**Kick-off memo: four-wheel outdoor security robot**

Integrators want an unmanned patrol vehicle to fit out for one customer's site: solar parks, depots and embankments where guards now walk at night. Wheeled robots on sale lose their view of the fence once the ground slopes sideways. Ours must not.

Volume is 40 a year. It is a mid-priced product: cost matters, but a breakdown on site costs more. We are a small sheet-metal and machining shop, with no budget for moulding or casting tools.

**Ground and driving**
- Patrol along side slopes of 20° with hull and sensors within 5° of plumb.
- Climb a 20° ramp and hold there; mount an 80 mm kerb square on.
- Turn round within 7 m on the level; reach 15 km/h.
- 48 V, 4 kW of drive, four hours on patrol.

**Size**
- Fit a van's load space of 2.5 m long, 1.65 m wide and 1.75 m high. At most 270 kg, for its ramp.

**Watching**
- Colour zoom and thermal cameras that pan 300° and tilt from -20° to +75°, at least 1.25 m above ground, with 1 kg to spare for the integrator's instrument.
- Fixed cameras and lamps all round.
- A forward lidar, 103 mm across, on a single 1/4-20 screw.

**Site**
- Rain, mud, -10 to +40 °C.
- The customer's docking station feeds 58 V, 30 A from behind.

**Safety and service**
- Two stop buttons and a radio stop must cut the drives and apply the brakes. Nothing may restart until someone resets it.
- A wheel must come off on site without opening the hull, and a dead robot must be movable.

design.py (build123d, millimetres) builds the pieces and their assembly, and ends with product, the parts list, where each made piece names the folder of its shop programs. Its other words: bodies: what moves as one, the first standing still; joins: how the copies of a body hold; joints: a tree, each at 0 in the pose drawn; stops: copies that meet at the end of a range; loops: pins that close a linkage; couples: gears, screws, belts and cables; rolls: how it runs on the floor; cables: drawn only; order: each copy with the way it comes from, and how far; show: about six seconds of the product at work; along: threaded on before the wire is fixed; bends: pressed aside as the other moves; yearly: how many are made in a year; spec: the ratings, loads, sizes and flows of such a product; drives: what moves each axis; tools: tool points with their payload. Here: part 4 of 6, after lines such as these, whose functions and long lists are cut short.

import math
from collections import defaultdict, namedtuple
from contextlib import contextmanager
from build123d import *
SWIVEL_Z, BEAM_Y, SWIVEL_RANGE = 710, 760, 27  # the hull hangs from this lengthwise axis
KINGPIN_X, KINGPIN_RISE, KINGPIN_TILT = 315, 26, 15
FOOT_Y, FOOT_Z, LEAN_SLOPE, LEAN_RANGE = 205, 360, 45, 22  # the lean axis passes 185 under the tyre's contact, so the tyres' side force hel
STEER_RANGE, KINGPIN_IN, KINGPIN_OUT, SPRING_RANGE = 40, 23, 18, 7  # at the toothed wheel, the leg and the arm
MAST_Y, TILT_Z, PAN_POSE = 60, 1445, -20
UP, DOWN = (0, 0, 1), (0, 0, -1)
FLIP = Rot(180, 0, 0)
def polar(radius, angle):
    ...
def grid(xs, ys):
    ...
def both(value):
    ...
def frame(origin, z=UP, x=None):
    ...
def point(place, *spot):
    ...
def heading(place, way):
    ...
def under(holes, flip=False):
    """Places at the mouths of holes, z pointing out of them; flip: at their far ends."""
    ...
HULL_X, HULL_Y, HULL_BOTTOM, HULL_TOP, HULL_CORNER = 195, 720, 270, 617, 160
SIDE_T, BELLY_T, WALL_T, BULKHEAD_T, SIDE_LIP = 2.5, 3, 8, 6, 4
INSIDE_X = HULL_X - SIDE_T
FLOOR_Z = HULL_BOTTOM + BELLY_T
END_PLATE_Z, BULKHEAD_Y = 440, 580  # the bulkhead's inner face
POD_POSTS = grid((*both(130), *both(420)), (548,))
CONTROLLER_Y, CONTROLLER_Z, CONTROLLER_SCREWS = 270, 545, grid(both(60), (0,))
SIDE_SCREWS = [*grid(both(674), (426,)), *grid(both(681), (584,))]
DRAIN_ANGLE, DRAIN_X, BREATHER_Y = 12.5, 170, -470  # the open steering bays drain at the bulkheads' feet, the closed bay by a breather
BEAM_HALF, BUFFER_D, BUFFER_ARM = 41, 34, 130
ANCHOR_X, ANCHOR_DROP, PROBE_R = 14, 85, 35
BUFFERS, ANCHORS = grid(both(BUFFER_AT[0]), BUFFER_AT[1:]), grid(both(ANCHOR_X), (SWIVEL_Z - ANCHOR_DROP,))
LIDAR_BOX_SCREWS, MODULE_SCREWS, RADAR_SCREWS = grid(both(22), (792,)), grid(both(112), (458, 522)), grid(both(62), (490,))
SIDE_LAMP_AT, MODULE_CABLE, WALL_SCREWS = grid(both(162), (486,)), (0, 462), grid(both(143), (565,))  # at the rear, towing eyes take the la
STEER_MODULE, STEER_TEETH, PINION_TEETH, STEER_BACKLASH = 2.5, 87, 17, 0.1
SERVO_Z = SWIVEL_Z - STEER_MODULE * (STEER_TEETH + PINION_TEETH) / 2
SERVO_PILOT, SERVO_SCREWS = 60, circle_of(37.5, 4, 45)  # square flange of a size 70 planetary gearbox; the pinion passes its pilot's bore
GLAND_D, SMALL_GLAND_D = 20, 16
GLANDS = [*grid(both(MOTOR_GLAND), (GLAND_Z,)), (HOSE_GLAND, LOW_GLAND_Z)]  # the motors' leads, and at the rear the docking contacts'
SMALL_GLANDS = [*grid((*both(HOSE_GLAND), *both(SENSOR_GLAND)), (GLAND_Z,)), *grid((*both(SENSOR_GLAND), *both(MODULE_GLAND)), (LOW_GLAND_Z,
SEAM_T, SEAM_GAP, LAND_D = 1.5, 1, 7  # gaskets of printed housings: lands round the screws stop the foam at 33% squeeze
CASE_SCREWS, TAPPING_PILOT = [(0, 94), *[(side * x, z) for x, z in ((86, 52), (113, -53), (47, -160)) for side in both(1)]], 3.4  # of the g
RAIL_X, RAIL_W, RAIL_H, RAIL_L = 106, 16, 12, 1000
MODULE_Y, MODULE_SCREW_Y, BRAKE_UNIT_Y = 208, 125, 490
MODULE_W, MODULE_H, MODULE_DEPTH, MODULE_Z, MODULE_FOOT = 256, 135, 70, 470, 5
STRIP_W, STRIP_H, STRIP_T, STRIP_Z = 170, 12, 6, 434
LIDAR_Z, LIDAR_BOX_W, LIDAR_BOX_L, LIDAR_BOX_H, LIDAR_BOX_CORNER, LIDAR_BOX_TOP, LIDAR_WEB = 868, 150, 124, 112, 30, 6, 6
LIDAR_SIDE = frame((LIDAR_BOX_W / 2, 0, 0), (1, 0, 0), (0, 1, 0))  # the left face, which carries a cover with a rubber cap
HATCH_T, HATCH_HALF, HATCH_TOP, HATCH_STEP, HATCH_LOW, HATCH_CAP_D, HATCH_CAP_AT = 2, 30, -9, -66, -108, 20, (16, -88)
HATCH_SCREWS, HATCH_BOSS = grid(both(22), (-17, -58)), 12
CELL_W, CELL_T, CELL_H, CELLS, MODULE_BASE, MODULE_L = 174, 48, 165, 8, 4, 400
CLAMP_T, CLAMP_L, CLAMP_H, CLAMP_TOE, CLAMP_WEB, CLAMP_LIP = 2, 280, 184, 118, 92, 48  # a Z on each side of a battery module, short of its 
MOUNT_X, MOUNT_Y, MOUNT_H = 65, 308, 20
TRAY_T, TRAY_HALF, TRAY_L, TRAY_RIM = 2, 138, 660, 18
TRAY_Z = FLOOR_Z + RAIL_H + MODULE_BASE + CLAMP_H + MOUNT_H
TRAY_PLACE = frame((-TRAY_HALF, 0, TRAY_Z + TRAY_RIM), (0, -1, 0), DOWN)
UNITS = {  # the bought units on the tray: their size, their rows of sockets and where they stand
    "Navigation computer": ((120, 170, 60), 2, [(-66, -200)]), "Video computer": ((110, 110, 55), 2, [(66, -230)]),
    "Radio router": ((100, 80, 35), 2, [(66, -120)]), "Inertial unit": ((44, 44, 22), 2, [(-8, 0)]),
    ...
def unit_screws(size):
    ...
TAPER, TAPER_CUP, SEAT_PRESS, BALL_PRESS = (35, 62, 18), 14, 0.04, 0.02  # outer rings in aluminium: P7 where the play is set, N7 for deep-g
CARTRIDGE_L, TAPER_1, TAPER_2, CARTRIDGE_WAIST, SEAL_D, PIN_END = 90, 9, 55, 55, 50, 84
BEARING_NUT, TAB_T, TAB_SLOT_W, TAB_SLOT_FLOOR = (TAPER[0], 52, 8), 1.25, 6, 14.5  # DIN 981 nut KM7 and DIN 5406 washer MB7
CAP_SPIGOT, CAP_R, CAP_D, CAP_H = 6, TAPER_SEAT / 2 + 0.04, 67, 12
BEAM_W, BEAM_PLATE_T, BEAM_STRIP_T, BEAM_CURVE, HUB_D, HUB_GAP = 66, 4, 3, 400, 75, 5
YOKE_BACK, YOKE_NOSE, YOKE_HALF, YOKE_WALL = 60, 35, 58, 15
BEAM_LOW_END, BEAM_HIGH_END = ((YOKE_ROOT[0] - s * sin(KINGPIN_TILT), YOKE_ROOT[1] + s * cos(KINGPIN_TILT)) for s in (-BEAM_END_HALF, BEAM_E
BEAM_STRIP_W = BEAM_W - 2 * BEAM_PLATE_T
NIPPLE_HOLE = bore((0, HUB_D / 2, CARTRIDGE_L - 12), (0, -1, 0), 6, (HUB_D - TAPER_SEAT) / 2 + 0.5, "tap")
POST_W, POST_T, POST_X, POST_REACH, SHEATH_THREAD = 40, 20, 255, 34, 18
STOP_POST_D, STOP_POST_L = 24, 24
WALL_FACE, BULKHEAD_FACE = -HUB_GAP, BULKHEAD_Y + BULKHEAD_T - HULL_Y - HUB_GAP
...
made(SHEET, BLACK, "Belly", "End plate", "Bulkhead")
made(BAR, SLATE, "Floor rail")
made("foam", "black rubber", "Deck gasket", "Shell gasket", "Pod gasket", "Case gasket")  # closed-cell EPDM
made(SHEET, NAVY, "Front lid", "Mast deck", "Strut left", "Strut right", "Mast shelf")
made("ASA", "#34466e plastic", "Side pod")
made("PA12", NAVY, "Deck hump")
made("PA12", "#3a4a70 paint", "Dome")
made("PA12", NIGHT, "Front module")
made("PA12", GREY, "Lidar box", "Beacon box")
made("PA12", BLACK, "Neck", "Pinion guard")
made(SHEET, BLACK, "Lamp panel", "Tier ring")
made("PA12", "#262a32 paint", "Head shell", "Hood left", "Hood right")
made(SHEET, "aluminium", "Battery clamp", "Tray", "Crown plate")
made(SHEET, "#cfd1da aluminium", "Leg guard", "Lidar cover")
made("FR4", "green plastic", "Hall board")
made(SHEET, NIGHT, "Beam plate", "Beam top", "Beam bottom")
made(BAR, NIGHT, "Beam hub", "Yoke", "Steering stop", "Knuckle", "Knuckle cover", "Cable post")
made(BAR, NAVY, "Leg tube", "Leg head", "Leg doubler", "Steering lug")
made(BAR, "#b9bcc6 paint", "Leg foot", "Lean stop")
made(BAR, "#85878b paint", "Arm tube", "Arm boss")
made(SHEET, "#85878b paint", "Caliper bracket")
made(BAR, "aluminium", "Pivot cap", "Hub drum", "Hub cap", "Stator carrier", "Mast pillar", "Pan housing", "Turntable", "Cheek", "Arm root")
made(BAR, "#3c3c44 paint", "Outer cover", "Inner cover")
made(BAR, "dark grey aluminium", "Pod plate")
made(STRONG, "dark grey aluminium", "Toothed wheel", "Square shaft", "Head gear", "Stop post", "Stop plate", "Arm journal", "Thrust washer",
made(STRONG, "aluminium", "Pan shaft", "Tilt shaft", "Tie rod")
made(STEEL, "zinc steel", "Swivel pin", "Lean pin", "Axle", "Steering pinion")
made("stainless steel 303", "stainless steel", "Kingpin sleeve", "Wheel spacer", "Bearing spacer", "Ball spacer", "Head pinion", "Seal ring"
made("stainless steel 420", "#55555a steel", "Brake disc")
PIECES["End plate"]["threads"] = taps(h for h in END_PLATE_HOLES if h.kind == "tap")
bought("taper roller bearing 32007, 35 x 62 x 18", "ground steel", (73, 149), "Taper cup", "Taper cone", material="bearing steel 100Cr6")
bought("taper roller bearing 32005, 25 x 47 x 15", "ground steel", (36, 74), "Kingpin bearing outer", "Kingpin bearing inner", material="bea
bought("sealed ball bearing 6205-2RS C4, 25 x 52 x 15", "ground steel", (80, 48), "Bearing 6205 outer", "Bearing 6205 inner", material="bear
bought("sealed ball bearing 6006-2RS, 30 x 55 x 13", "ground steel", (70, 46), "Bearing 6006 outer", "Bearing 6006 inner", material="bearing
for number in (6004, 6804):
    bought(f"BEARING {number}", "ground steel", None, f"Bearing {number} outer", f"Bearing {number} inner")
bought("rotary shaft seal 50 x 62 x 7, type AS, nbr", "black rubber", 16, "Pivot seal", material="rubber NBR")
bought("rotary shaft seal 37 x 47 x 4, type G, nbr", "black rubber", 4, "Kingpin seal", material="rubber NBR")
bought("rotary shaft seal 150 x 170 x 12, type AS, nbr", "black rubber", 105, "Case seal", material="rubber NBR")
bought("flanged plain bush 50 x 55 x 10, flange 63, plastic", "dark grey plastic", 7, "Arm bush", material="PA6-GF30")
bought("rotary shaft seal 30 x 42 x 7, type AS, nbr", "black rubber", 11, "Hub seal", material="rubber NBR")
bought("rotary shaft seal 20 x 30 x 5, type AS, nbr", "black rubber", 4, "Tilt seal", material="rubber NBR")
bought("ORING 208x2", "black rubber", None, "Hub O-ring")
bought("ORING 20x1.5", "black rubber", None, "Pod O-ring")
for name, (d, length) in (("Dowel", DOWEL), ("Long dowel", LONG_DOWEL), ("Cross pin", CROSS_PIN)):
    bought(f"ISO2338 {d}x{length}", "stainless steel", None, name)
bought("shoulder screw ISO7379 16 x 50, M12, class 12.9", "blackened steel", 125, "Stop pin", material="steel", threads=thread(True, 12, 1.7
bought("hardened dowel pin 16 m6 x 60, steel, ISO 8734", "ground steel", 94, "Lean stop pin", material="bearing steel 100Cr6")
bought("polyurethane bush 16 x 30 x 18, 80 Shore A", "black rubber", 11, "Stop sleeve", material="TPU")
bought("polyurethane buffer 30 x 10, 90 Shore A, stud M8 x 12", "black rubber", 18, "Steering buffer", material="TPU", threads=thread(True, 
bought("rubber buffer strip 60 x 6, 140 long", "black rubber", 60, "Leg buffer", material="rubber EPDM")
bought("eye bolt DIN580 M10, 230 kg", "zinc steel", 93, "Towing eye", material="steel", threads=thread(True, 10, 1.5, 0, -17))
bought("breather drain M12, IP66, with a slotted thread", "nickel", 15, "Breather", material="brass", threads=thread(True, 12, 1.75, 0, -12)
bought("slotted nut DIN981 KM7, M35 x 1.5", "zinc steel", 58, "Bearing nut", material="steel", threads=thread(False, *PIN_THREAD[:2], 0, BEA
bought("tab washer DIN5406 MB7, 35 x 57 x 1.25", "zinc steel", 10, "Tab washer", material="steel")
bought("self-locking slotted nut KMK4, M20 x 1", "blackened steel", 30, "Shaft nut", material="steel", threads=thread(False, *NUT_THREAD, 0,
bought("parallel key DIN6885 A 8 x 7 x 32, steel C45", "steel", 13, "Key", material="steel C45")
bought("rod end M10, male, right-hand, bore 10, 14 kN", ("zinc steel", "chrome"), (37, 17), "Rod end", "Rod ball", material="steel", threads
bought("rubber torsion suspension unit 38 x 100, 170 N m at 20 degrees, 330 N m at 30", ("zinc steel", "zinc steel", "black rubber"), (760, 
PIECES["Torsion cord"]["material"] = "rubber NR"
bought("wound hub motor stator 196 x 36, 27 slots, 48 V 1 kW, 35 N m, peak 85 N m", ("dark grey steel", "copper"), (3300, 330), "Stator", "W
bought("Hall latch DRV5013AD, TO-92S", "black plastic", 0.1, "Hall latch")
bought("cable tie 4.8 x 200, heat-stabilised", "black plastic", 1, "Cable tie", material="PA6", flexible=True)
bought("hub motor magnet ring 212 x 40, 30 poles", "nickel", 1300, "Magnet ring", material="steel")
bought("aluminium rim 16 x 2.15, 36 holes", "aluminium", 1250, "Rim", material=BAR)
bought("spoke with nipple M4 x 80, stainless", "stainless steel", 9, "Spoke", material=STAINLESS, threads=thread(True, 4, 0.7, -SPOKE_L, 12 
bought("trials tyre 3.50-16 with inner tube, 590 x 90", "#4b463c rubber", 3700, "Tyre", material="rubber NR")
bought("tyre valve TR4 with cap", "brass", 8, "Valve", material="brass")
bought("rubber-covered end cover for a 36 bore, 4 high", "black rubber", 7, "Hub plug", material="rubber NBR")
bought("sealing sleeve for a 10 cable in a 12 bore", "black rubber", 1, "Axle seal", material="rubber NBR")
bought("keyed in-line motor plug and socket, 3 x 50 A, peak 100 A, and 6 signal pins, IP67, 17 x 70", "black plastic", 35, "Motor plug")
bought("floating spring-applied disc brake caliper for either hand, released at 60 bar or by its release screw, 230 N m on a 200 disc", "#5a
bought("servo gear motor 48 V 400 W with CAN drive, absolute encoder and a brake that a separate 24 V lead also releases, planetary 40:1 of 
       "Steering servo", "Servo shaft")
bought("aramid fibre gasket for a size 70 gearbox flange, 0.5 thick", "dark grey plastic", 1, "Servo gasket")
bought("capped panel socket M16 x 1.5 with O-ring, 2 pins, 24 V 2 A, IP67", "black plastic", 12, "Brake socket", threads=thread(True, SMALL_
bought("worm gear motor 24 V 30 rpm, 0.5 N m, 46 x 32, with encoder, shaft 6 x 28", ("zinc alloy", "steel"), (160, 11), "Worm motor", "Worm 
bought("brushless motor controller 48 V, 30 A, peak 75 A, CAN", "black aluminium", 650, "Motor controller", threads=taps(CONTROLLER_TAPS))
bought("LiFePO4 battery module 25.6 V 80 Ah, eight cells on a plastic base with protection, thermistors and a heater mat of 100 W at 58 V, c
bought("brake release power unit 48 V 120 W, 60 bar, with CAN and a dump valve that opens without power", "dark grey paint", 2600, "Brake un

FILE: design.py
for name, what, finish, grams in (("Navigation computer", "fanless computer 12 V 60 W with satellite receiver, CAN and Ethernet", "black aluminium", 1300), ("Video computer", "fanless video computer 12 V 30 W", "black aluminium", 750),
                                  ("Radio router", "4G and Wi-Fi router 12 V 8 W with radio stop receiver", "grey aluminium", 300), ("Inertial unit", "inertial measurement unit 12 V 1 W, CAN", "orange aluminium", 60),
                                  ("Converter 24 V", "DC converter 48 V to 24 V, 20 A, with seven fused outputs", "aluminium", 600), ("Converter 12 V", "DC converter 48 V to 12 V, 12 A, with fused outputs", "aluminium", 350),
                                  ("Battery manager", "battery management unit 16 cells, 150 A, peak 350 A, CAN, with a 5 A heater output fed by the charger", "red aluminium", 380), ("Contactor", "contactor 200 A with precharge and mirror contact, coil 24 V 3 W", "black plastic", 350),
                                  ("Main fuse", "slow fuse 125 A 80 V in its holder", "black plastic", 130), ("Power bar", "fused two-pole distribution block 250 A, 14 ways, with a switched and a permanent rail", "red plastic", 400),
                                  ("CAN hub", "active CAN star hub 12 V, 13 ports that also feed sensors", "grey plastic", 200),
                                  ("Safety relay", "two-channel safety relay 24 V, PL e, force-guided contacts, with monitored reset, contactor feedback and watchdog input", "yellow plastic", 280)):
    bought(what, finish, grams, name, threads=taps(unit_taps(UNITS[name][0])))
bought("lamp, horn and pan-tilt driver 24 V 10 A, Ethernet, with a safe motor cut-off input, 20 sockets, IP67", "black aluminium", 400, "Mast controller", threads=taps(unit_taps(MAST_UNITS["Mast controller"][0])))
bought("PoE switch, 24 V in, eight IEEE 802.3af ports of 48 V, 60 W in all, IP67", "black aluminium", 220, "Camera switch", threads=taps(unit_taps(MAST_UNITS["Camera switch"][0])))
bought("rubber buffer mount 20 x 20 M6, two tapped holes", "black rubber", 20, "Tray mount", material="rubber NR", threads=taps(MOUNT_TAPS))
bought("rubber buffer sleeve 24 x 34 x 22", "black rubber", 12, "Swivel buffer", material="rubber NR")
bought("male-female hexagon standoff M6 x 30 + 8, 10 across flats, aluminium", "aluminium", 7, "Pod standoff", material=BAR, threads=thread(True, 6, 1, 0, -8) + taps(STANDOFF_TAP))
for gland, plug, d, leads in (("Gland", "Blanking plug", GLAND_D, "7 to 10.5"), ("Small gland", "Small blanking plug", SMALL_GLAND_D, "4 to 6.5")):  # split, to close round leads that have their plugs
    bought(f"split cable gland M{d} x 1.5 for one cable of {leads} mm, IP67", "black plastic", 10, gland, material="PA6", threads=thread(True, d, 1.5, 0, -8))
    bought(f"blanking plug M{d} x 1.5 with O-ring, IP68", "black plastic", 4, plug, material="PA6", threads=thread(True, d, 1.5, 0, -8))
bought("rubber grommet for a 25 hole in 6 plate, bore 20", "black rubber", 3, "Grommet", material="rubber EPDM")
bought("blind rubber grommet for a 20 hole in a 5 wall", "black rubber", 2, "Blind grommet", material="rubber EPDM")
bought("grease nipple DIN71412 A M6", "stainless steel", 3, "Grease nipple", material=STAINLESS, threads=thread(True, 6, 1, 0, -5.5))
for name, inside in (("P-clip", CLIP_BORE), ("Plug clip", PLUG_D)):
    bought(f"P-clip {inside} mm, band 12 wide, rubber-lined steel, M3", "black rubber", 9, name, material="steel")
bought("female rod end M10, right-hand, bore 10, 14 kN", ("zinc steel", "chrome"), (55, 17), "Cable eye", "Cable eye ball", material="steel", threads=thread(False, ROD_D, 1.5, -EYE_L, EYE_THREAD - EYE_L))
bought("push-pull cable for 3 kN of push and 4.5 kN of pull, stroke 100, sheath 14, bend radius 125, with swivel bulkhead ends M18 x 1.5 and rods M10", "stainless steel", (90, 74, 92),
       "Sheath end", "Cable guide", "Cable rod", material=STAINLESS, threads=thread(True, SHEATH_THREAD, 1.5, SHEATH_NOSE, SHEATH_TAIL))
PIECES["Cable rod"]["threads"] = thread(True, ROD_D, 1.5, ROD_L - ROD_THREAD, ROD_L)
bought("thin nut ISO8675 M18 x 1.5, 27 across flats, 9 high", "stainless steel", 25, "Thin nut M18", material=STAINLESS, threads=thread(False, SHEATH_THREAD, 1.5, 0, SHEATH_NUT[1]))
bought("magnetic angle sensor M8 x 1, 12 V, with its lead", "nickel", 20, "Swivel sensor", threads=thread(True, 8, 1, 0, -WALL_T - 1))
bought("multipole magnet ring 74 x 63 x 2", "black plastic", 10, "Swivel magnet")
bought("LED flood lamp 24 V 12 W, IP67, hollow stud M10", ("black paint", "#a9aca4 plastic"), (170, 15), "Lamp", "Lamp lens", threads=thread(True, 10, 1.5, 0, -12))
bought("LED flood lamp 24 V 12 W, IP67, on a stalk with a hollow stud M10", ("black paint", "#a9aca4 plastic"), (195, 15), "Rear lamp", "Rear lamp lens", threads=thread(True, 10, 1.5, 0, -12))
bought("LED line lamp 24 V 10 W, IP67, on a stalk with a hollow stud M10", ("#3a3d40 paint", "#8d9094 plastic"), (230, 15), "Side lamp", "Side lamp lens", threads=thread(True, 10, 1.5, 0, -16))
bought("LED signal strip 24 V 2 W, 170 x 12", "white plastic", 18, "Signal strip", material="PC")
bought("obstacle radar 77 GHz, 12 V 3 W, CAN", "black plastic", 150, "Radar")
bought("docking contact block 58 V 30 A, with a relay that keeps it dead until it is docked", "black plastic", 320, "Charge block")
bought("wide-angle network camera 1280 x 720, 3 W, IP67, hollow stud M10", "black paint", 110, "Dome camera", threads=thread(True, 10, 1.5, 0, -12))
bought("16-beam lidar 103 x 72, 12 V 8 W, foot 1/4-20", ("#dfe0e6 paint", "#15152a plastic"), (450, 380), "Lidar base", "Lidar window", threads=taps(LIDAR_TAP))
bought("button head screw 1/4-20 x 1/2", "stainless steel", 5, "Lidar screw", material=STAINLESS, threads=thread(True, 6.35, 1.27, 0, -13))
bought("horn speaker with microphone, 24 V 30 W", ("black plastic", "aluminium"), (420, 650), "Horn", "Horn driver")
bought("collinear 4G and Wi-Fi antenna 500 long, stud M16 x 1.5", ("#d9d9dc plastic", "black plastic"), (330, 25), "Antenna", "Antenna cap", threads=thread(True, 16, 1.5, 0, -10))
bought("satellite antenna 90 x 28, hollow stud M10", "white plastic", 140, "Satellite antenna", threads=thread(True, 10, 1.5, 0, -12))
bought("LED beacon 24 V 4 W with sounder, hollow stud M10", ("black plastic", "#f0661e plastic"), (190, 60), "Beacon base", "Beacon lens", threads=thread(True, 10, 1.5, 0, -12))
bought("emergency stop switch, IP67, panel hole 22.3, 2 NC, twist release", ("black plastic", "red plastic"), (42, 14), "Stop button", "Stop button head", threads=thread(True, 22, 1.5, 0, -13))
bought("push button, IP67, panel hole 22.3, 1 NO", ("black plastic", "blue plastic"), (36, 4), "Reset button", "Reset button head", threads=thread(True, 22, 1.5, 0, -13))
bought("battery isolator 48 V 200 A, panel hole 22", "red plastic", 160, "Isolator", threads=thread(True, 22, 1.5, 0, -16))
bought("hex lock nut M22x1.5, 27 across flats, 4 high", "grey plastic", 4, "Panel nut", material="PA6", threads=thread(False, 22, 1.5, 0, 4))
bought("zoom camera block 36x, 12 V 5 W", "dark grey steel", 290, "Zoom camera", threads=taps(CAMERA_TAPS))
bought("thermal camera core 640 x 480 with lens, 12 V 2 W", "black aluminium", 210, "Thermal camera", threads=taps(CAMERA_TAPS))
bought("network video encoder for a camera block, fed by PoE IEEE 802.3af, with a 12 V 8 W output and serial control", "black aluminium", 40, "Pod encoder", threads=taps(ENCODER_TAPS))
bought("coated camera window 66 x 3", "#22303a glass", 26, "Pod window", material="glass")
bought("germanium window 66 x 3, hard carbon coated, for 8 to 14 um", "#2a2c30 metal", 55, "Thermal window", material="germanium")
bought("large washer ISO7093 M12, 13 x 37 x 3", "stainless steel", 22, "Shaft washer", material=STAINLESS)
bought("ISO10642 M12x30", "stainless steel", None, "Countersunk screw M12x30")
for name, what in (("Thin nut M6", "ISO4035 M6"), ("Thin nut M10", "ISO4035 M10"), ("Thin nut M12", "ISO4035 M12"), ("Nut M10", "ISO4032 M10"), ("Nyloc nut M10", "ISO7040 M10"), ("Nyloc nut M12", "ISO7040 M12"), ("Nyloc nut M16", "ISO7040 M16")):
    bought(what, "stainless steel", None, name)

# ------------------------------------------------------------------ putting it together
PLACES, BODIES, JOINS, STEPS = defaultdict(list), defaultdict(list, {"front beam": []}), [], [[]]
SCREW_NAMES = {"ISO4762": "Cap screw", "ISO7380": "Button screw", "ISO4017": "Hexagon bolt", "ISO4026": "Set screw", "TAPPING": "Tapping screw"}


def rounded(vector):
    return [round(v, 4) for v in vector]


def copy_of(piece, place, body):
    PLACES[piece].append(place)
    name = f"{piece}-{len(PLACES[piece])}"
    BODIES[body].append(name)
    return name


def step(names, way, travel, **more):
    """way: where they come from, or a list of moves from their place outward."""
    route = {"path": [rounded(move) for move in way]} if isinstance(way, list) else {"from": rounded(way), "travel": travel} if way else {}
    STEPS[-1].append({"put": names, **route, **more})


def put(piece, place, body, way=UP, travel=150, join=None, **more):
    """One copy, which comes from that way in its own axes. join: (kind, other copies)."""
    name = copy_of(piece, place, body)
    step([name], (way if isinstance(way, list) else heading(place, way)) if STEPS[-1] and way else None, travel, **more)
    JOINS.extend([name, other, join[0]] for other in (join[1:] if join else ()))
    return name


def put_unit(parts, way=UP, travel=150, join=None):
    """The parts (piece, place, body) of one bought unit, in one step; the first is the one that is joined."""
    names = [copy_of(*part) for part in parts]
    step(names, (way if isinstance(way, list) else heading(parts[0][1], way)) if STEPS[-1] else None, travel)
    JOINS.extend([names[0], other, join[0]] for other in (join[1:] if join else ()))
    return names


def screws(standard, d, length, places, body, travel=None, path=None):
    """Machine screws come with a locking patch, which also seals the threads that go through a wall."""
    size = f"{'' if standard == 'TAPPING' else 'M'}{d}x{length}"
    piece, batches = f"{SCREW_NAMES[standard]} {size}", defaultdict(list)
    PIECES[piece] = {"bought": f"{standard} {size}", "finish": "stainless steel"}
    for place in places:
        batches[tuple(rounded(heading(place, UP)))].append(copy_of(piece, place, body))
    for way, names in batches.items():
        step(names, path or way, travel or length + 12)
    return [name for names in batches.values() for name in names]


def washers(what, places, body="hull", path=None):
    """Gives the places for what bears on them."""
    piece = {"large": "Large washer ", "bonded": "Bonded seal "}.get(what.split()[0], "Washer ") + what.split()[-1]
    PIECES[piece] = {"bought": what, "finish": "stainless steel", "material": STAINLESS}
    step([copy_of(piece, place, body) for place in places], path or heading(places[0], UP), 80)
    return [place * Pos(0, 0, WASHERS[what][2]) for place in places]


def on(place, spots, z=0, turn=Location()):
    return [place * Pos(x, y, z) * turn for x, y in spots]


def bearing(number, place, outer, inner, seat, way=UP):
    return put_unit([(f"Bearing {number} outer", place, outer), (f"Bearing {number} inner", place, inner)], way, 40, ("press", seat))


@contextmanager
def aside(name, way, travel=200):
    """What is put inside is built apart, and then goes in as one."""
    STEPS.append([])
    yield
    steps = STEPS.pop()
    STEPS[-1].append({"group": name, "steps": steps})
    step(["@" + name], way if len(STEPS[-1]) > 1 else None, travel)


def moves(*vectors):
    return [Vector(v) for v in vectors]


JOINTS, STOPS, LOOPS, COUPLES, DRIVES, BENDS, WHEELS, CABLES = ([] for _ in range(8))
ENDS = {"front": Location(), "rear": Rot(0, 0, 180)}
WALL = frame((0, WALL_T - HULL_Y, 0), (0, -1, 0), (1, 0, 0))
WALL_OUT = WALL * Pos(0, 0, WALL_T)
BULKHEAD = frame((0, -BULKHEAD_Y, 0), (0, -1, 0), (1, 0, 0))
BEAM = frame((0, -BEAM_Y, SWIVEL_Z), (0, -1, 0), (1, 0, 0))
SIDES = [turn * frame((INSIDE_X, 0, 0), (1, 0, 0), (0, 1, 0)) for turn in ENDS.values()]
MAST = Pos(0, MAST_Y, 0)
CROWN = MAST * Pos(0, 0, CROWN_Z)
HEAD = CROWN * Pos(0, 0, TABLE_Z) * Rot(0, 0, PAN_POSE)
TILT = HEAD * Pos(0, 0, TABLE_T + CHEEK_H)


def hinge(name, base, body, place, reach=None, **more):
    JOINTS.append({"name": name, "type": "hinge", "on": base, "moves": body, "at": rounded(place.position), "axis": rounded(heading(place, UP)), **({"range": list(reach)} if reach else {}), **more})


class Corner:
    """Carries a place of the front left leg to one of the four corners."""

    def __init__(self, end, mirrored):
        self.end, self.mirrored = end, mirrored
        self.name = f"{end} {'left' if mirrored == (end == 'rear') else 'right'}"
        self.beam, self.rod_ends = f"{end} beam", {}
        self.leg, self.rod, self.knuckle, self.arm, self.wheel = (f"{self.name} {link}" for link in ("leg", "tie rod", "knuckle", "arm", "wheel"))

    def __call__(self, place, thickness=None):
        """A piece that is symmetric about its own x-z plane serves both hands; a flat one of that thickness is turned over."""
        if self.mirrored:
            origin, z, x = (Vector(-v.X, v.Y, v.Z) for v in (place.position, heading(place, UP), heading(place, (1, 0, 0))))
            place = frame(origin, z, x) if thickness is None else frame(origin + z * thickness, -z, x)
        return ENDS[self.end] * place

    def way(self, place, way=UP):
        return heading(self(frame(place.position, heading(place, way))), UP)


CORNERS = [Corner(end, mirrored) for end in ENDS for mirrored in (False, True)]


def build_hull():
    belly = put("Belly", frame((0, -HULL_Y, END_PLATE_Z), (1, 0, 0), DOWN), "hull")
    sides = [put("Hull side", place, "hull", join=("weld", belly)) for place in SIDES]
    for x in both(RAIL_X):
        put("Floor rail", Pos(x, 0, FLOOR_Z + RAIL_H / 2), "hull", travel=400, join=("weld", belly))
    bulkheads = [put("Bulkhead", turn * BULKHEAD, "hull", (0, 1, 0), 400, ("weld", belly, *sides)) for turn in ENDS.values()]
    for turn in ENDS.values():
        put("End plate", turn * WALL, "hull", join=("weld", belly, *sides))
    put("Top frame", Pos(0, 0, HULL_TOP), "hull", travel=250, join=("weld", *sides, *bulkheads))
    for side in SIDES:
        for y in both(CONTROLLER_Y):
            place = side * Pos(y, CONTROLLER_Z) * Rot(0, 0, 90) * FLIP
            put("Motor controller", place, "hull", [heading(place, (0, 0, 60)), Vector(0, 0, 200)])
            screws("ISO7380", 5, 12, washers("bonded seal M5", on(side * Pos(y, CONTROLLER_Z), CONTROLLER_SCREWS, SIDE_T)), "hull")
        for place, inside in zip(washers("bonded seal M6", on(side, POD_POSTS, SIDE_T)), on(side, POD_POSTS, 0, FLIP)):
            put("Pod standoff", place, "hull", travel=20)
            put("Thin nut M6", inside, "hull", [heading(place, (0, 0, -70)), Vector(0, -40, 0), Vector(0, 0, 150)])
        screws("ISO7380", 6, 10, on(side, SIDE_SCREWS, SIDE_T), "hull")
        for place in on(side, SIDE_SCREWS, 0, FLIP):
            put("Thin nut M6", place, "hull", travel=20)
    put("Breather", washers("bonded seal M12", [Pos(0, BREATHER_Y, HULL_BOTTOM) * FLIP])[0], "hull", travel=20)
    put("Thin nut M12", Pos(0, BREATHER_Y, FLOOR_Z), "hull", travel=20)
    fittings = {"front": ["Gland", "Gland", "Blanking plug"] + ["Small gland"] * 8 + ["Brake socket"], "rear": ["Gland"] * 3 + ["Small gland"] * 4 + ["Small blanking plug"] * 4 + ["Brake socket"]}
    for end, turn in ENDS.items():
        for piece, place in zip(fittings[end], on(turn * BULKHEAD, GLANDS + SMALL_GLANDS, BULKHEAD_T)):
            put(piece, place, "hull", travel=40)
        screws("ISO7380", 6, 8, on(turn * WALL_OUT, WALL_SCREWS), "hull")


def build_power():
    rails, entry = FLOOR_Z + RAIL_H, -214
    put("Brake unit", Pos(0, BRAKE_UNIT_Y, rails), "hull", travel=400)
    screws("ISO4762", 6, 14, on(Pos(0, BRAKE_UNIT_Y), grid(both(RAIL_X), (0,)), rails + 4), "hull")
    for name, turn in (("rear", Location()), ("front", Rot(0, 0, 180))):
        base = turn * Pos(0, MODULE_Y, rails)
        route = moves((0, 0, 3), (0, entry - base.position.Y, 0), (0, 0, 400))
        with aside(f"{name} battery", route):
            put("Battery module", base, "hull")
            for side in both(1):
                with aside(f"{name} battery clamp {'left' if side > 0 else 'right'}", UP):
                    put("Battery clamp", base * frame((side * CLAMP_TOE, 0, MODULE_BASE), (0, side, 0), (-side, 0, 0)), "hull")
                    mount = base * Pos(side * MOUNT_X, MOUNT_Y - MODULE_Y, MODULE_BASE + CLAMP_H)
                    put("Tray mount", mount, "hull")
                    screws("ISO7380", 6, 8, [mount * Pos(0, 0, -CLAMP_T) * FLIP], "hull")
        screws("ISO4762", 6, 16, on(base, grid(both(RAIL_X), both(MODULE_SCREW_Y)), MODULE_BASE + CLAMP_T), "hull")
    with aside("electronics", moves((0, 0, 8), (0, entry, 0), (0, 0, 200))):
        put("Tray", TRAY_PLACE, "hull")
        for name, (size, _, spots) in UNITS.items():
            for x, y in spots:
                put(name, Pos(x, y, TRAY_Z + TRAY_T), "hull")
                screws("ISO7380", 4, 8, on(Pos(x, y), unit_screws(size), TRAY_Z, FLIP), "hull")
    screws("ISO7380", 6, 8, on(Location(), grid(both(MOUNT_X), both(MOUNT_Y)), TRAY_Z + TRAY_T), "hull")


def fit_cartridge(place, seat, housing, pin):
    """Bearings and seal into their housing; housing and pin are the two bodies."""
    first, second = place * Pos(0, 0, TAPER_1 + TAPER[2]) * FLIP, place * Pos(0, 0, TAPER_2)
    for at in (first, second):
        put_unit([("Taper cup", at, housing), ("Taper cone", at, pin)], UP, 60, ("press", seat))
    put("Pivot seal", place * Pos(0, 0, 0.5), housing, DOWN, 30, ("press", seat))


def close_cartridge(place, seat, housing, pin):
    put("Tab washer", place * Pos(0, 0, TAPER_2 + TAPER[2]), pin, travel=40)
    put("Bearing nut", place * Pos(0, 0, TAPER_2 + TAPER[2] + TAB_T), pin, travel=40)
    put("Pivot cap", place * Pos(0, 0, CARTRIDGE_L), housing, travel=30, join=("press", seat))
    screws("ISO7380", 6, 8, [place * Pos(0, 0, CARTRIDGE_L + CAP_H - 3)], housing)


def fit_posts(wall, outward):
    """The two stops of the swivel; gives their rubbers."""
    stops = on(wall, BUFFERS)
    posts = [put("Stop post", place, "hull", travel=40) for place in stops]
    buffers = [put("Swivel buffer", place * Pos(0, 0, 1), "hull", travel=40, join=("press", post)) for place, post in zip(stops, posts)]
    screws("ISO7380", 10, 45, [place * Pos(0, 0, STOP_POST_L) for place in stops], "hull")
    for place in stops:
        put("Nyloc nut M10", place * Pos(0, 0, -WALL_T) * FLIP, "hull", [outward * -25, Vector(0, 0, 300)])
    return buffers


BEAM_POST = frame((POST_X, -HULL_Y - ANCHOR_EYE, SWIVEL_Z - BEAM_HALF), (1, 0, 0), DOWN)
STOP_BAR = LEG * Rot(0, 0, KINGPIN_IN) * Pos(0, BAR_OFFSET)


def build_lidar():
    with aside("lidar", moves((0, -1, 0), (0, 0, 200))):
        top = Pos(0, -HULL_Y, LIDAR_Z)
        put("Lidar box", top, "hull")
        put_unit([("Lidar base", top, "hull"), ("Lidar window", top * Pos(0, 0, LIDAR_BASE), "hull")])
        put("Lidar screw", top * Pos(0, 0, -LIDAR_BOX_TOP) * FLIP, "hull", travel=130)
        put("Lidar cover", top * LIDAR_SIDE, "hull", travel=20)
        screws("TAPPING", 2.9, 9.5, on(top * LIDAR_SIDE, HATCH_SCREWS, HATCH_T), "hull")
        put("Blind grommet", top * LIDAR_SIDE * Pos(*HATCH_CAP_AT, HATCH_T), "hull", travel=20)
    screws("ISO4762", 6, 16, washers("ISO7089 M6", on(WALL_OUT, LIDAR_BOX_SCREWS, LIDAR_WEB)), "hull", 80)


def build_front_fittings():
    put("Radar", WALL_OUT * Pos(0, RADAR_SCREWS[0][1]), "hull")
    screws("ISO4762", 5, 12, on(WALL_OUT, RADAR_SCREWS, 4), "hull")
    module = put("Front module", WALL_OUT, "hull")
    screws("ISO4762", 5, 12, washers("ISO7089 M5", on(WALL_OUT, MODULE_SCREWS, MODULE_FOOT)), "hull")
    put("Signal strip", WALL_OUT * Pos(0, STRIP_Z, MODULE_DEPTH - STRIP_T + 1), "hull", join=("glue", module))
    for place in on(WALL_OUT, SIDE_LAMP_AT):
        put_unit([("Side lamp", place, "hull"), ("Side lamp lens", place, "hull")])
        put("Thin nut M10", place * Pos(0, 0, -WALL_T) * FLIP, "hull", travel=20)
    put("Charge block", ENDS["rear"] * WALL_OUT, "hull")
    screws("ISO4762", 5, 12, on(ENDS["rear"] * WALL_OUT, RADAR_SCREWS, MODULE_FOOT), "hull")
    for place in on(ENDS["rear"] * WALL_OUT, SIDE_LAMP_AT):
        put("Towing eye", place, "hull", travel=30)
        put("Nut M10", place * Pos(0, 0, -WALL_T) * FLIP, "hull", travel=20)


def build_end(end):
    """Steering drive, swivel pin and cross-member."""
    turn, beam, wheel, pinion = ENDS[end], f"{end} beam", f"{end} toothed wheel", f"{end} pinion"
    corners, swivel, outward = [c for c in CORNERS if c.end == end], turn * SWIVEL, heading(ENDS[end], (0, -1, 0))
    servo = turn * BULKHEAD * Pos(0, SERVO_Z)
    shaft = servo * Rot(0, 0, 90)  # in mesh
    sunk = Pos(0, 0, -SERVO_GASKET)
    put("Servo gasket", servo * sunk, "hull", DOWN, 30)
    with aside(f"{end} servo", [outward * -75, Vector(0, 0, 150)]):
        motor = put_unit([("Steering servo", servo * sunk, "hull"), ("Servo shaft", shaft * sunk, pinion)])
        small = put("Steering pinion", shaft * Pos(0, 0, BULKHEAD_T + PINION_GAP), pinion, travel=50)
        screws("ISO4026", 5, 8, [shaft * frame((SERVO_SHAFT / 2 + 2 + 8, 0, BULKHEAD_T + PINION_GAP + PINION_SCREW_Z), (1, 0, 0))], pinion)
    screws("ISO4762", 5, 16, on(servo * sunk, SERVO_SCREWS, -SERVO_FLANGE_T, FLIP), "hull", path=[outward * -(SERVO_L + 15), Vector(0, 0, 150)])
    buffers = fit_posts(turn * WALL_OUT, outward)
    put("Swivel sensor", turn * WALL * Pos(0, SWIVEL_Z + PROBE_R) * FLIP, "hull", travel=30)
    with aside(f"{end} steering gear", UP):
        large = put("Toothed wheel", turn * WHEEL_AT, wheel)
        bearing(6006, turn * WHEEL_AT, wheel, "hull", large, DOWN)
        put("Bearing spacer", turn * WHEEL_AT * Pos(0, 0, BALL_6006[2]), "hull", travel=60)
        bearing(6006, turn * WHEEL_AT * Pos(0, 0, WHEEL_L - BALL_6006[2]), wheel, "hull", large)
    put("Wheel spacer", swivel * Pos(0, 0, BULKHEAD_FACE), "hull", (0, 1, 0))
    back = swivel * Pos(0, 0, BULKHEAD_FACE)
    with aside(f"{end} gear case", [outward * (WHEEL_GAP + WHEEL_L + 2), Vector(0, 0, 300)]):
        case = put("Pinion guard", back, "hull")
        put("Case seal", back * Pos(0, 0, CASE_TOP) * FLIP, "hull", DOWN, 30, ("glue", case))
        put("Case gasket", back * Pos(0, 0, SEAM_GAP - SEAM_T), "hull", DOWN, 20, ("glue", case))
    inward = [outward * -75, Vector(0, 0, 200)]
    screws("TAPPING", 4.2, 19, washers("bonded seal M4", on(back, CASE_SCREWS, -BULKHEAD_T, FLIP), path=inward), "hull", path=inward)
    put("Swivel pin", swivel, "hull", travel=200, join=("press", f"End plate-{list(ENDS).index(end) + 1}"))
    put("Seal ring", swivel, "hull", travel=100)
    put("Shaft nut", swivel * Pos(0, 0, BULKHEAD_FACE - BULKHEAD_T) * FLIP, "hull", travel=30)
    with aside(f"{end} cross-member", outward):
        middle = turn * BEAM
        bottom = put("Beam bottom", turn * Pos(0, -BEAM_Y, SWIVEL_Z - BEAM_HALF), beam)
        plates = [put("Beam plate", middle * Pos(0, 0, z), beam, way, join=("weld", bottom)) for z, way in ((BEAM_STRIP_W / 2, UP), (-BEAM_W / 2, DOWN))]
        hub = put("Beam hub", swivel, beam, join=("weld", *plates))
        top = put("Beam top", middle * Pos(-BEAM_HIGH_END[0], BEAM_HIGH_END[1]) * Rot(0, 0, -KINGPIN_TILT) * Pos(0, -BEAM_STRIP_T), beam, (0, 1, 0), join=("weld", *plates))
        for corner in corners:
            yoke = put("Yoke", corner(YOKE), beam, (1, 0, 0), join=("weld", top, bottom, *plates))  # welded all round: the bottom strip's end carries the cable post
            put("Steering stop", corner(STOP_BAR * Pos(0, 0, -BAR_W / 2), BAR_W) * Pos(0, 0, BAR_W / 2), beam, (1, 0, 0), join=("weld", yoke))
            put("Cable post", corner(BEAM_POST), beam, (1, 0, 0), join=("weld", bottom))
        fit_cartridge(swivel, hub, beam, "hull")
        put("Grease nipple", swivel * under(NIPPLE_HOLE)[0], beam, travel=20)
        put("Swivel magnet", swivel * FLIP, beam, join=("glue", hub))
        for corner in corners:
            corner.pad = put("Steering buffer", corner(STOP_BAR * under(BAR_HOLES)[0]), beam, travel=20)
    close_cartridge(swivel, hub, beam, "hull")
    links = (beam, "hull", swivel * FLIP) if end == "front" else ("hull", beam, swivel)  # the ground holds the front beam, and the hull swings in it
    hinge(f"{end} swivel", *links, (-SWIVEL_RANGE, SWIVEL_RANGE), holds_by="load")  # free: the hull's weight and the ground set it
    STOPS.extend({"joint": f"{end} swivel", "at": at, "between": [plates[1], buffer]} for at, buffer in zip(both(-SWIVEL_RANGE), buffers))
    # Swivel and steering add at the tie rods. By the swivel sensor the controller keeps their sum within 40 degrees, and within 35 past 24 degrees of swivel, so it drives no leg onto a buffer. It also stops the servo when the hull swings instead of the wheels.
    hinge(f"{end} steering", "hull", wheel, turn * WHEEL_AT, (-STEER_RANGE, STEER_RANGE))
    hinge(pinion, "hull", pinion, servo)
    COUPLES.append({"follows": pinion, "drive": f"{end} steering", "ratio": -STEER_TEETH / PINION_TEETH, "between": [small, large]})
    DRIVES.append({"joint": f"{end} steering", "by": motor, "rated": 220, "peak": 250, "speed": 60, "brake": True})  # the drive limits the peak, for the linkage's sake

ARM = AXLE * Pos(0, 0, ARM_PLANE) * Rot(-90, 0, 0)
CALIPER = AXLE * Rot(0, 0, CALIPER_ANGLE)
CALIPER_BRACKET = CALIPER * Rot(0, 0, BRACKET_TURN)
POST_BACK, POST_SIDE, CABLE_SLANT = 146, 2, 31  # of the post on the shin: from the foot, inboard, and its cable's angle to the shin
LEG_POST = LEG_TUBE * along_leg(LEG_L - POST_BACK) * frame((0, POST_SIDE, -LEG_H / 2), (*polar(-1, CABLE_SLANT), 0), DOWN)
CLIP_TURNS = (70, 0, 0)  # the top clip, on the straight thigh, aims its cables inboard, so their loop stays out of the gap between cross-member and end plate
LEG_CLIPS = [LEG_TUBE * place * Rot(0, 0, turn) for place, turn in zip(CLIP_SEATS, CLIP_TURNS)]
ARM_CLIPS = [ARM * frame((x, 0, ARM_D / 2), UP, (0, 1, 0)) for x in ARM_CLIP_XS]
LEVER_ANCHOR = LEAN * Pos(*polar(LEVER_R, LEVER_ANGLE), FLANGE_LOW)
HULL_ANCHOR = WALL_OUT * Pos(*ANCHORS[0], STOP_POST_L)
PLUG_CLIP = ARM * frame((PLUG_X, 0, ARM_D / 2), UP, (0, 1, 0))
PLUG = PLUG_CLIP * frame((CLIP_OFFSET, 0, CLIP_T + PLUG_D / 2), (0, -1, 0), UP)


def fit_clips(at, clips, body):
    for clip in clips:
        put("P-clip", at(clip), body, travel=60)
    screws("ISO7380", 3, 8, [at(clip * Pos(0, 0, 2 * CLIP_T)) for clip in clips], body)


def build_leg(at):
    leg, knuckle, arm = at.leg, at.knuckle, at.arm
    with aside(f"{at.name} leg", at.way(LEG, (1, 0, 0)), 120):
        tube = put("Leg tube", at(LEG_TUBE), leg)
        head = put("Leg head", at(LEG), leg, (-1, 0, 0), join=("weld", tube))
        foot = put("Leg foot", at(FOOT), leg, (-1, 0, 0), join=("weld", tube))
        doubler = put("Leg doubler", at(LEG_TUBE * Pos(0, LEG_W / 2 + DOUBLER_T / 2)), leg, [at.way(LEG, (0, 1, 0)) * 60], join=("weld", tube))
        put("Steering lug", at(LUG), leg, (1, 0, 0), join=("weld", doubler))
        put("Cable post", at(LEG_POST), leg, (1, 0, 0), join=("weld", tube))
        lug = put("Lean stop", at(PEG_LUG_AT), leg, (1, 0, 0), join=("weld", foot))
        peg = put("Lean stop pin", at(PEG_LUG_AT * Pos(PEG_REACH, 0, FLANGE_LOW - LEVER_T)), leg, DOWN, 60, ("press", lug))
        for side in (Location(), FLIP):
            seat = at(LEG * side * Pos(0, 0, HEAD_SHOULDER))
            rings = put_unit([("Kingpin bearing outer", seat, leg), ("Kingpin bearing inner", seat, at.beam)], UP, 40, ("press", head))
            put("Kingpin seal", at(LEG * side * Pos(0, 0, HEAD_HALF) * FLIP), leg, DOWN, 20, ("press", head))
            put("Kingpin sleeve", at(LEG * side), at.beam, travel=60, join=("press", rings[1]))
        fit_cartridge(at(FOOT), foot, leg, knuckle)
        put("Leg guard", at(LEG_TUBE * Pos(0, -LEG_W / 2, 0) * Rot(90, 0, 0), GUARD_T), leg, [at.way(LEG, (0, -1, 0)) * 100])
        screws("ISO7380", 3, 8, [at(LEG_TUBE * place * Pos(0, 0, GUARD_T)) for place in under(GUARD_TAPS)], leg)
        screws("ISO7380", 3, 8, [at(LEG_TUBE * place) for place in under(SPARE_TAPS[1:-1])], leg)  # they close the other hand's holes; doubler and buffer cover the first and last
        fit_clips(at, LEG_CLIPS, leg)
        put("Leg buffer", at(LEG_TUBE * along_leg(STRIP_S + LEG_STRIP[0] / 2) * frame((0, LEG_W / 2, 0), (0, 1, 0), (1, 0, 0))), leg, travel=30, join=("glue", tube))
    screws("ISO4017", 16, 140, [at(LEG * Pos(0, 0, YOKE_HALF))], at.beam)
    put("Nyloc nut M16", at(LEG * FLIP * Pos(0, 0, YOKE_HALF)), at.beam, travel=40)
    with aside(f"{at.name} knuckle", at.way(LEAN, DOWN), 120):
        housing = put("Knuckle", at(KNUCKLE), knuckle)
        put("Arm bush", at(SPRING * FLIP * Pos(0, 0, KNUCKLE_END)), knuckle, travel=20, join=("press", housing))
        unit = put_unit([("Torsion housing", at(SPRING), knuckle), ("Torsion core", at(CORE), arm), *[("Torsion cord", at(SPRING * Rot(0, 0, 90 * k), 0), knuckle) for k in range(4)]])
        cover = put("Knuckle cover", at(SPRING), knuckle, travel=30)
        put("Arm bush", at(SPRING * Pos(0, 0, KNUCKLE_FACE)), knuckle, travel=20, join=("press", cover))
        screws("ISO7380", 5, 20, [at(SPRING * place) for place in under(KNUCKLE_COVER_HOLES)], knuckle)
        screws("ISO4026", 8, 8, [at(KNUCKLE * place) for place in under(KNUCKLE_SET_HOLES)], knuckle)
        for mouth in (KNUCKLE * place for place in under(KNUCKLE_STOP_HOLES)):
            bush = put("Stop sleeve", at(mouth), knuckle, travel=30)
            put("Stop pin", at(mouth * Pos(0, 0, STOP_PIN_OUT)), knuckle, travel=80)
            put("Nyloc nut M12", at(mouth * Pos(0, 0, -EAR_L) * FLIP), knuckle, travel=90)
        lever = put("Lean lever", at(KNUCKLE * Pos(0, 0, KNUCKLE_TOP), LEVER_T), knuckle, [at.way(LEAN) * 60])
        put("Lean pin", at(LEAN), knuckle, travel=80)
        screws("ISO4762", 8, 30, [at(place) for place in on(LEAN, FLANGE_SCREWS, -FLANGE_GAP - FLANGE_SINK)], knuckle)
        put("Seal ring", at(LEAN), knuckle, travel=100)
    close_cartridge(at(LEAN), foot, leg, knuckle)
    with aside(f"{at.name} arm", at.way(AXLE, DOWN), 150):
        tube = put("Arm tube", at(ARM), arm)
        boss = put("Arm boss", at(AXLE), arm, (-1, 0, 0), join=("weld", tube))
        put("Caliper bracket", at(CALIPER_BRACKET * Pos(0, 0, BRACKET_Z)), arm, join=("weld", boss))
        root = put("Arm root", at(ROOT), arm, DOWN, 80, ("press", tube))
        put("Cross pin", at(ROOT * frame((0, -CROSS_PIN[1] / 2, CROSS_PIN_AT), (0, 1, 0))), arm, travel=70, join=("press", root, tube))
        put("Square shaft", at(CORE), arm, travel=220)
        put("Arm journal", at(CORE * Pos(0, 0, ROOT_FACE)), arm, travel=170)
        plate = put("Stop plate", at(SPRING * Pos(0, 0, STOP_FACE), STOP_T), arm, [at.way(AXLE) * 160])
        put("Arm journal", at(CORE * Pos(0, 0, STOP_FACE + STOP_T)), arm, travel=140)
        put("Shaft washer", at(CORE * Pos(0, 0, ROOT_END) * FLIP), arm, travel=30)
        screws("ISO4017", 12, 25, [at(CORE * Pos(0, 0, ROOT_END - 3) * FLIP)], arm)
        fit_clips(at, ARM_CLIPS, arm)
        with aside(f"{at.name} plug", at.way(PLUG_CLIP), 60):
            clip = put("Plug clip", at(PLUG_CLIP), arm)
            put("Motor plug", at(PLUG), arm, travel=PLUG_L, join=("clamp", clip))
        screws("ISO7380", 3, 8, [at(PLUG_CLIP * Pos(0, 0, 2 * CLIP_T))], arm)
    put("Arm journal", at(CORE * Pos(0, 0, CORE_L / 2)), arm, travel=30)
    put("Thrust washer", at(CORE * Pos(0, 0, CORE_L / 2 + JOURNAL_L)), arm, travel=30)
    put("Countersunk screw M12x30", at(CORE * Pos(0, 0, CORE_L / 2 + JOURNAL_L + THRUST_T)), arm, travel=45)
    hinge(f"{at.name} steer", at.beam, leg, at(LEG), (-KINGPIN_IN, KINGPIN_OUT) if at.mirrored else (-KINGPIN_OUT, KINGPIN_IN))
    STOPS.append({"joint": f"{at.name} steer", "at": -KINGPIN_IN if at.mirrored else KINGPIN_IN, "between": [doubler, at.pad]})
    hinge(f"{at.name} lean", leg, knuckle, at(LEAN), (-LEAN_RANGE, LEAN_RANGE))
    STOPS.extend({"joint": f"{at.name} lean", "at": end, "between": [lever, peg]} for end in both(LEAN_RANGE))
    hinge(f"{at.name} suspension", knuckle, arm, at(SPRING), (-SPRING_RANGE, SPRING_RANGE), holds_by=[unit[2], unit[1]])
    STOPS.extend({"joint": f"{at.name} suspension", "at": end, "between": [plate, bush]} for end in both(SPRING_RANGE))
    BENDS.extend([cord, unit[1]] for cord in unit[2:])


def fit_cable_end(at, name, post, anchor, fixed, moved, seat=None):
    """One end of a lean cable, in a post of the fixed body; its eye is bolted to the moved one's anchor. Gives the slide of its rod."""
    guide, rod = f"{at.name} {name} guide", f"{at.name} {name} rod"
    sheath, ball = post * Pos(POST_REACH, 0), anchor * Pos(0, 0, BALL_SPACER_L + BALL_W / 2)
    pivot = point(sheath, 0, 0, GUIDE_AT)
    span = ball.position - pivot
    eye = frame(ball.position, span, heading(ball, UP).cross(span))
    along, off, back = at.way(eye), at.way(ball), at.way(sheath)
    at.rod_ends[name] = eye * Pos(0, 0, ROD_IN - EYE_L - ROD_L)
    with aside(f"{at.name} {name} sheath end", [back * (POST_T / 2 - SHEATH_NOSE + 1), along * -span.length]):
        parts = put_unit([("Sheath end", at(sheath), fixed), ("Cable guide", at(eye * Pos(0, 0, -span.length)), guide), ("Cable rod", at(at.rod_ends[name]), rod)])
        put("Thin nut M18", at(sheath * Pos(0, 0, POST_T / 2)), fixed, travel=40)
    pushed_in = {parts[2]: rounded(along * -40)}
    put("Thin nut M18", at(sheath * Pos(0, 0, -POST_T / 2) * FLIP), fixed, [back * -14, along * (span.length - 55), off * 60], aside=pushed_in)
    jam = put("Thin nut M10", at(eye * Pos(0, 0, -EYE_L) * FLIP), rod, [along * (ROD_IN + 6), off * 60])
    if seat:
        put(seat, at(anchor * Pos(0, 0, -STOP_POST_L)), moved, travel=40)
    put("Ball spacer", at(anchor), moved, travel=30)
    step([copy_of("Cable eye", at(eye), rod), copy_of("Cable eye ball", at(ball * Rot(90, 0, 0)), moved)], off, 30, aside={copy: rounded(along * -(ROD_IN + 2)) for copy in (parts[2], jam)})
    JOINTS.append({"name": guide, "type": "ball", "on": fixed, "moves": guide, "at": rounded(at(Pos(pivot)).position), "axis": rounded(along), "range": {"tilt": [-8, 8], "lean": [-8, 8], "turn": [-8, 8]}})
    JOINTS.append({"name": rod, "type": "slide", "on": guide, "moves": rod, "at": rounded(at(eye).position), "axis": rounded(along), "range": [-50, 50]})
    LOOPS.append({"type": "ball", "between": [rod, moved], "at": rounded(at(ball).position), "axis": rounded(off)})
    return rod


def build_lean_cable(at):
    """The hull draws the core out at one end, and the knuckle's lever follows at the other."""
    drive = fit_cable_end(at, "upper", BEAM_POST, HULL_ANCHOR, at.beam, "hull", "Stop post")
    follower = fit_cable_end(at, "lower", LEG_POST, LEVER_ANCHOR, at.leg, at.knuckle)
    for anchor, grip, length, body in ((HULL_ANCHOR, STOP_POST_L + WALL_T, 65, "hull"), (LEVER_ANCHOR, LEVER_T, 45, at.knuckle)):
        screws("ISO4762", 10, length, [at(anchor * Pos(0, 0, BALL_SPACER_L + BALL_W))], body)
        put("Nyloc nut M10", at(anchor * Pos(0, 0, -grip) * FLIP), body, travel=18)
    COUPLES.append({"follows": follower, "drive": drive, "ratio": -1, "cable": True})


def build_tie_rod(at):
    crank, way = f"{at.end} toothed wheel", TIE_SPAN.normalized()
    eyes = [frame(ball.position, along, heading(ball, UP).cross(along)) for ball, along in ((CRANK_BALL, -way), (LUG_BALL, way))]
    rod = frame(CRANK_BALL.position + way * (TIE_SPAN.length - TIE_L) / 2, way)
    for ball, body in ((CRANK_BALL, crank), (LUG_BALL, at.leg)):
        put("Ball spacer", at(ball * Pos(0, 0, -BALL_W / 2 - BALL_SPACER_L)), body, travel=20)
    with aside(at.rod, [at.way(LUG_BALL) * 3, Vector(0, 0, 3), at.way(CRANK_BALL) * 3, Vector(0, 0, 200)]):
        put("Tie rod", at(rod), at.rod)
        for eye, ball, body, face in zip(eyes, (CRANK_BALL, LUG_BALL), (crank, at.leg), (rod * FLIP, rod * Pos(0, 0, TIE_L))):
            with aside(f"{at.rod} end at the {body}", at.way(eye), 40):
                put_unit([("Rod end", at(eye), at.rod), ("Rod ball", at(ball * Rot(90, 0, 0)), body)])
                put("Thin nut M10", at(face), at.rod, DOWN, 40)
    for ball, body in ((CRANK_BALL, crank), (LUG_BALL, at.leg)):
        screws("ISO4762", 10, 35, [at(ball * Pos(0, 0, BALL_W / 2))], body)
    JOINTS.append({"name": at.rod, "type": "ball", "on": crank, "moves": at.rod, "at": rounded(at(CRANK_BALL).position), "axis": rounded(at.way(CRANK_BALL)), "range": {"tilt": [-13, 13], "lean": [-13, 13], "turn": [-70, 70]}})
    LOOPS.append({"type": "ball", "between": [at.rod, at.leg], "at": rounded(at(LUG_BALL).position), "axis": rounded(at.way(LUG_BALL))})


def build_wheel(at):
    hub, arm, wheel, outboard = at(AXLE), at.arm, at.wheel, at.way(AXLE)
    keys = [hub * frame((AXLE_D / 2 - KEY_SINK, 0, z), (1, 0, 0), UP) for z in KEY_ZS]

    def cover(piece, place):
        name = put(piece, place, wheel)
        bearing(6205, place * Pos(0, 0, BEARING_IN), wheel, arm, name, DOWN)
        put("Hub O-ring", place * Pos(0, 0, RING_Z), wheel, DOWN, 30)
        return name

    with aside(f"{at.name} wheel", outboard):
        axle = put("Axle", hub, arm)
        put("Axle seal", hub * Pos(0, 0, AXLE_TAIL), arm, DOWN, 30, ("press", axle))
        with aside(f"{at.name} inner cover", outboard):
            inner = cover("Inner cover", hub * FLIP)
            put("Hub seal", hub * Pos(0, 0, -COVER_BOSS - 2), wheel, DOWN, 30, ("press", inner))
            put("Brake disc", hub * FLIP * Pos(0, 0, COVER_BOSS), wheel)
            screws("ISO7380", 6, 16, on(hub * FLIP, DISC_SCREWS, COVER_BOSS + DISC_T), wheel)
        for key in keys:
            put("Key", key, arm, travel=20, join=("press", axle))
        with aside(f"{at.name} stator", outboard):
            carrier = put("Stator carrier", hub, arm)
            stator = put_unit([("Stator", hub, arm), *[("Winding", hub * side * Pos(0, 0, STATOR_HALF), arm) for side in (Location(), FLIP)]], join=("press", carrier))
            for spot in HALL_SPOTS:
                put("Hall latch", hub * spot, arm, travel=20, join=("glue", stator[0]))
            put("Hall board", hub * Pos(0, 0, COIL_HALF), arm, join=("glue", stator[1]))
            put("Cable tie", hub, arm, None, join=("tie", carrier), in_place="tied")
        with aside(f"{at.name} laced drum", outboard):
            drum = put("Hub drum", hub, wheel)
            magnets = put("Magnet ring", hub, wheel, join=("press", drum))
            screws("ISO4026", 5, 10, [hub * place * Pos(0, 0, 0.5) for place in under(RING_PIN_HOLES)], wheel)
            rim = put("Rim", hub, wheel)
            for place in SPOKE_PLACES:
                put("Spoke", hub * place, wheel, travel=SPOKE_L + 30)
            put("Valve", hub * VALVE_AT, wheel, travel=20, join=("press", rim))  # part of the inner tube, and held by its nut
            tyre = put("Tyre", hub, wheel, join=("snap", rim))  # levered over the flange and seated by its air
        screws("ISO7380", 5, 16, [hub * FLIP * place for place in under(COVER_HOLES)], wheel)
        with aside(f"{at.name} outer cover", outboard):
            outer = cover("Outer cover", hub)
        screws("ISO7380", 5, 16, [hub * place for place in under(COVER_HOLES)], wheel)
        put("Shaft nut", hub * Pos(0, 0, BEARING_OUT), arm, travel=30)
        cap = put("Hub cap", hub * Pos(0, 0, COVER_BOSS), wheel, travel=30, join=("press", outer))
        put("Hub plug", hub * Pos(0, 0, AXLE_TIP + 1), wheel, travel=30, join=("press", cap))
    put("Shaft nut", hub * Pos(0, 0, BOSS_END) * FLIP, arm, travel=30)
    put("Caliper", at(CALIPER), arm, (1, 0, 0), 45)
    screws("ISO4762", 8, 22, [at(place) for place in on(CALIPER_BRACKET, CALIPER_SCREWS, BRACKET_Z - CALIPER_EAR, FLIP)], arm)
    hinge(wheel, arm, wheel, hub)
    WHEELS.append([wheel, tyre])
    DRIVES.append({"joint": wheel, "by": [stator[0], magnets], "rated": 35, "peak": 85, "speed": 1650, "brake": True})


def fit_stage(name, base, gear, motor, thickness):
    """The worm motor and pinion of the pan or tilt axis; gear is a place on the gear's axis, motor one on the plate's face away from the gear."""
    to_gear, to_motor = (math.degrees(math.atan2(v.Y, v.X)) for v in (point(motor.inverse(), *gear.position), point(gear.inverse(), *motor.position)))
    shaft = motor * Rot(0, 0, to_gear + 180 + (180 + to_motor % (360 / HEAD_TEETH) * HEAD_TEETH) / HEAD_PINION_TEETH)  # in mesh
    pinion = f"{name} pinion"
    drive = put_unit([("Worm motor", motor, base), ("Worm shaft", shaft, pinion)], DOWN, 60)
    screws("ISO7380", 3, 12, on(motor, WORM_SCREWS, thickness), base)
    small = put("Head pinion", shaft * Pos(0, 0, thickness), pinion, travel=40)
    screws("ISO4026", 4, 6, [shaft * frame((WORM_SHAFT / 2 - 0.5 + 6, 0, thickness + GEAR_SCREW_Z), (1, 0, 0))], pinion)
    hinge(pinion, base, pinion, motor)
    DRIVES.append({"joint": name, "by": drive, "rated": 1.4, "peak": 2.8, "speed": 60, "brake": True})
    return small


def fit_gear(name, body, gear, small):
    large = put("Head gear", gear, body, travel=70)
    screws("ISO4026", 5, 8, [gear * frame((SPINDLE_FLAT + 8, 0, GEAR_SCREW_Z), (1, 0, 0))], body)
    COUPLES.append({"follows": f"{name} pinion", "drive": name, "ratio": HEAD_TEETH / HEAD_PINION_TEETH, "between": [small, large]})


def build_head(pan_stop):
    """Turntable, cheeks and tilt drive."""
    cheeks = [HEAD * turn * frame((CHEEK_IN, 0, TABLE_T + CHEEK_H), (1, 0, 0), (0, 1, 0)) for turn in ENDS.values()]
    spindle = TILT * frame((0, 0, 0), (1, 0, 0), UP)
    table = put("Turntable", HEAD, "head")
    finger = put("Long dowel", HEAD * Pos(0, -PAN_STOP_R, TABLE_T - LONG_DOWEL[1]), "head", DOWN, 40, ("press", table))
    STOPS.extend({"joint": "pan", "at": end - PAN_POSE, "between": [finger, pan_stop]} for end in both(PAN_RANGE))
    for k, place in enumerate(cheeks):
        with aside(f"cheek {k + 1}", UP):
            cheek = put("Cheek", place, "head")
            bearing(6804, place * Pos(0, 0, CHEEK_T - BALL_6804[2]), "head", "pods", cheek)
            if k == 0:
                small = fit_stage("tilt", "head", spindle, place * Pos(*TILT_MOTOR_AT), CHEEK_T)
            else:
                stops = [put("Dowel", place * mouth * Pos(0, 0, -CHEEK_T), "head", travel=30, join=("press", cheek)) for mouth in under(CHEEK_STOP_HOLES)]
    screws("ISO7380", 4, 20, [HEAD * place for place in under(TABLE_CHEEK_HOLES, flip=True)], "head")
    with aside("tilt shaft", heading(spindle, DOWN)):
        shaft = put("Tilt shaft", spindle, "pods")
        finger = put("Dowel", spindle * under(TILT_STOP_HOLE)[0] * Pos(0, 0, (SPINDLE_BORE - COLLAR_D) / 2), "pods", travel=30, join=("press", shaft))
    fit_gear("tilt", "pods", spindle * Pos(0, 0, CHEEK_OUT) * Rot(0, 0, FLAT_TURN), small)
    hinge("tilt", "head", "pods", TILT * frame((0, 0, 0), (-1, 0, 0)), (TILT_LOW, TILT_HIGH))
    STOPS.extend({"joint": "tilt", "at": end, "between": [finger, stop]} for end, stop in zip((TILT_HIGH, TILT_LOW), stops))


def build_pods():
    for k, turn in enumerate(ENDS.values()):
        half = HEAD * turn
        with aside(f"head shell {k + 1}", heading(half, (1, 0, 0))):
            shell = put("Head shell", half, "head")
            put("Tilt seal", half * frame((SEAL_BOSS[1], 0, SHELL_AXIS), (-1, 0, 0)), "head", DOWN, 20, ("press", shell))
            if k == 0:
                put("Shell gasket", half * frame((SEAM_GAP / 2 - SEAM_T, 0, 0), (1, 0, 0), (0, 1, 0)), "head", DOWN, 20, ("glue", shell))
        screws("ISO7380", 4, 12, [half * place * Pos(0, 0, SHELL_R - TABLE_D / 2) for place in under(TABLE_RIM_HOLES[2:])], "head")
    screws("TAPPING", 4.2, 16, [HEAD * turn * frame((SHELL_SEAT, -y, z), (1, 0, 0)) for turn in ENDS.values() for y, z in SHELL_SCREWS], "head", 70)
    for side, hood, camera, window in ((1, "Hood left", "Zoom camera", "Pod window"), (-1, "Hood right", "Thermal camera", "Thermal window")):
        plate = TILT * frame((side * BOSS_START, 0, 0), (side, 0, 0), (0, 1, 0))
        mount = plate * Pos(0, 0, BOSS_L + PLATE_T)
        with aside(camera.lower(), heading(plate, UP)):
            put("Pod plate", plate, "pods")
            put("Pod O-ring", plate * Pos(0, 0, POD_RING_Z), "pods", travel=20)
            screws("ISO7380", 5, 12, on(plate, INSTRUMENT_SCREWS, BOSS_L, FLIP), "pods")
            put(camera, mount, "pods")
            put("Pod encoder", mount, "pods")
            screws("ISO7380", 3, 12, washers("bonded seal M3", on(mount, CAMERA_SCREWS + ENCODER_SCREWS, -PLATE_T, FLIP), "pods"), "pods")
            put("Pod gasket", mount, "pods")
            shell = put(hood, TILT, "pods", (side, 0, 0))
            screws("TAPPING", 4.2, 16, on(plate, HOOD_SCREWS, BOSS_L, FLIP), "pods")
            put(window, TILT * frame((side * LENS_X, HOOD_FRONT + WINDOW_T, 0), (0, -1, 0)), "pods", travel=60, join=("glue", shell))
        screws("ISO4026", 5, 10, [plate * frame((SPINDLE_FLAT + 10, 0, BOSS_L / 2), (1, 0, 0))], "pods", 80)


def fit_button(name, place, wall):
    put_unit([(name, place, "hull"), (f"{name} head", place, "hull")], travel=70)
    put("Panel nut", place * Pos(0, 0, -wall) * FLIP, "hull", travel=60)


def fit_tier(name, level):
    """Three panels with two lamps each slide up along the pillars."""
    for k, tier in enumerate(level * Rot(0, 0, angle) for angle in PILLAR_ANGLES):
        with aside(f"{name} lamp panel {k + 1}", DOWN, PILLAR_L + 20):
            put("Lamp panel", tier * PANEL, "hull")
            lamp = "Lamp" if k else "Rear lamp"
            for place in PANEL_LAMPS:
                put_unit([(lamp, tier * place, "hull"), (f"{lamp} lens", tier * place, "hull")], travel=40)
                put("Thin nut M10", tier * place * Pos(0, 0, -PANEL_T) * FLIP, "hull", travel=40)
        screws("ISO7380", 4, 10, [tier * place for place in PANEL_SCREWS], "hull")
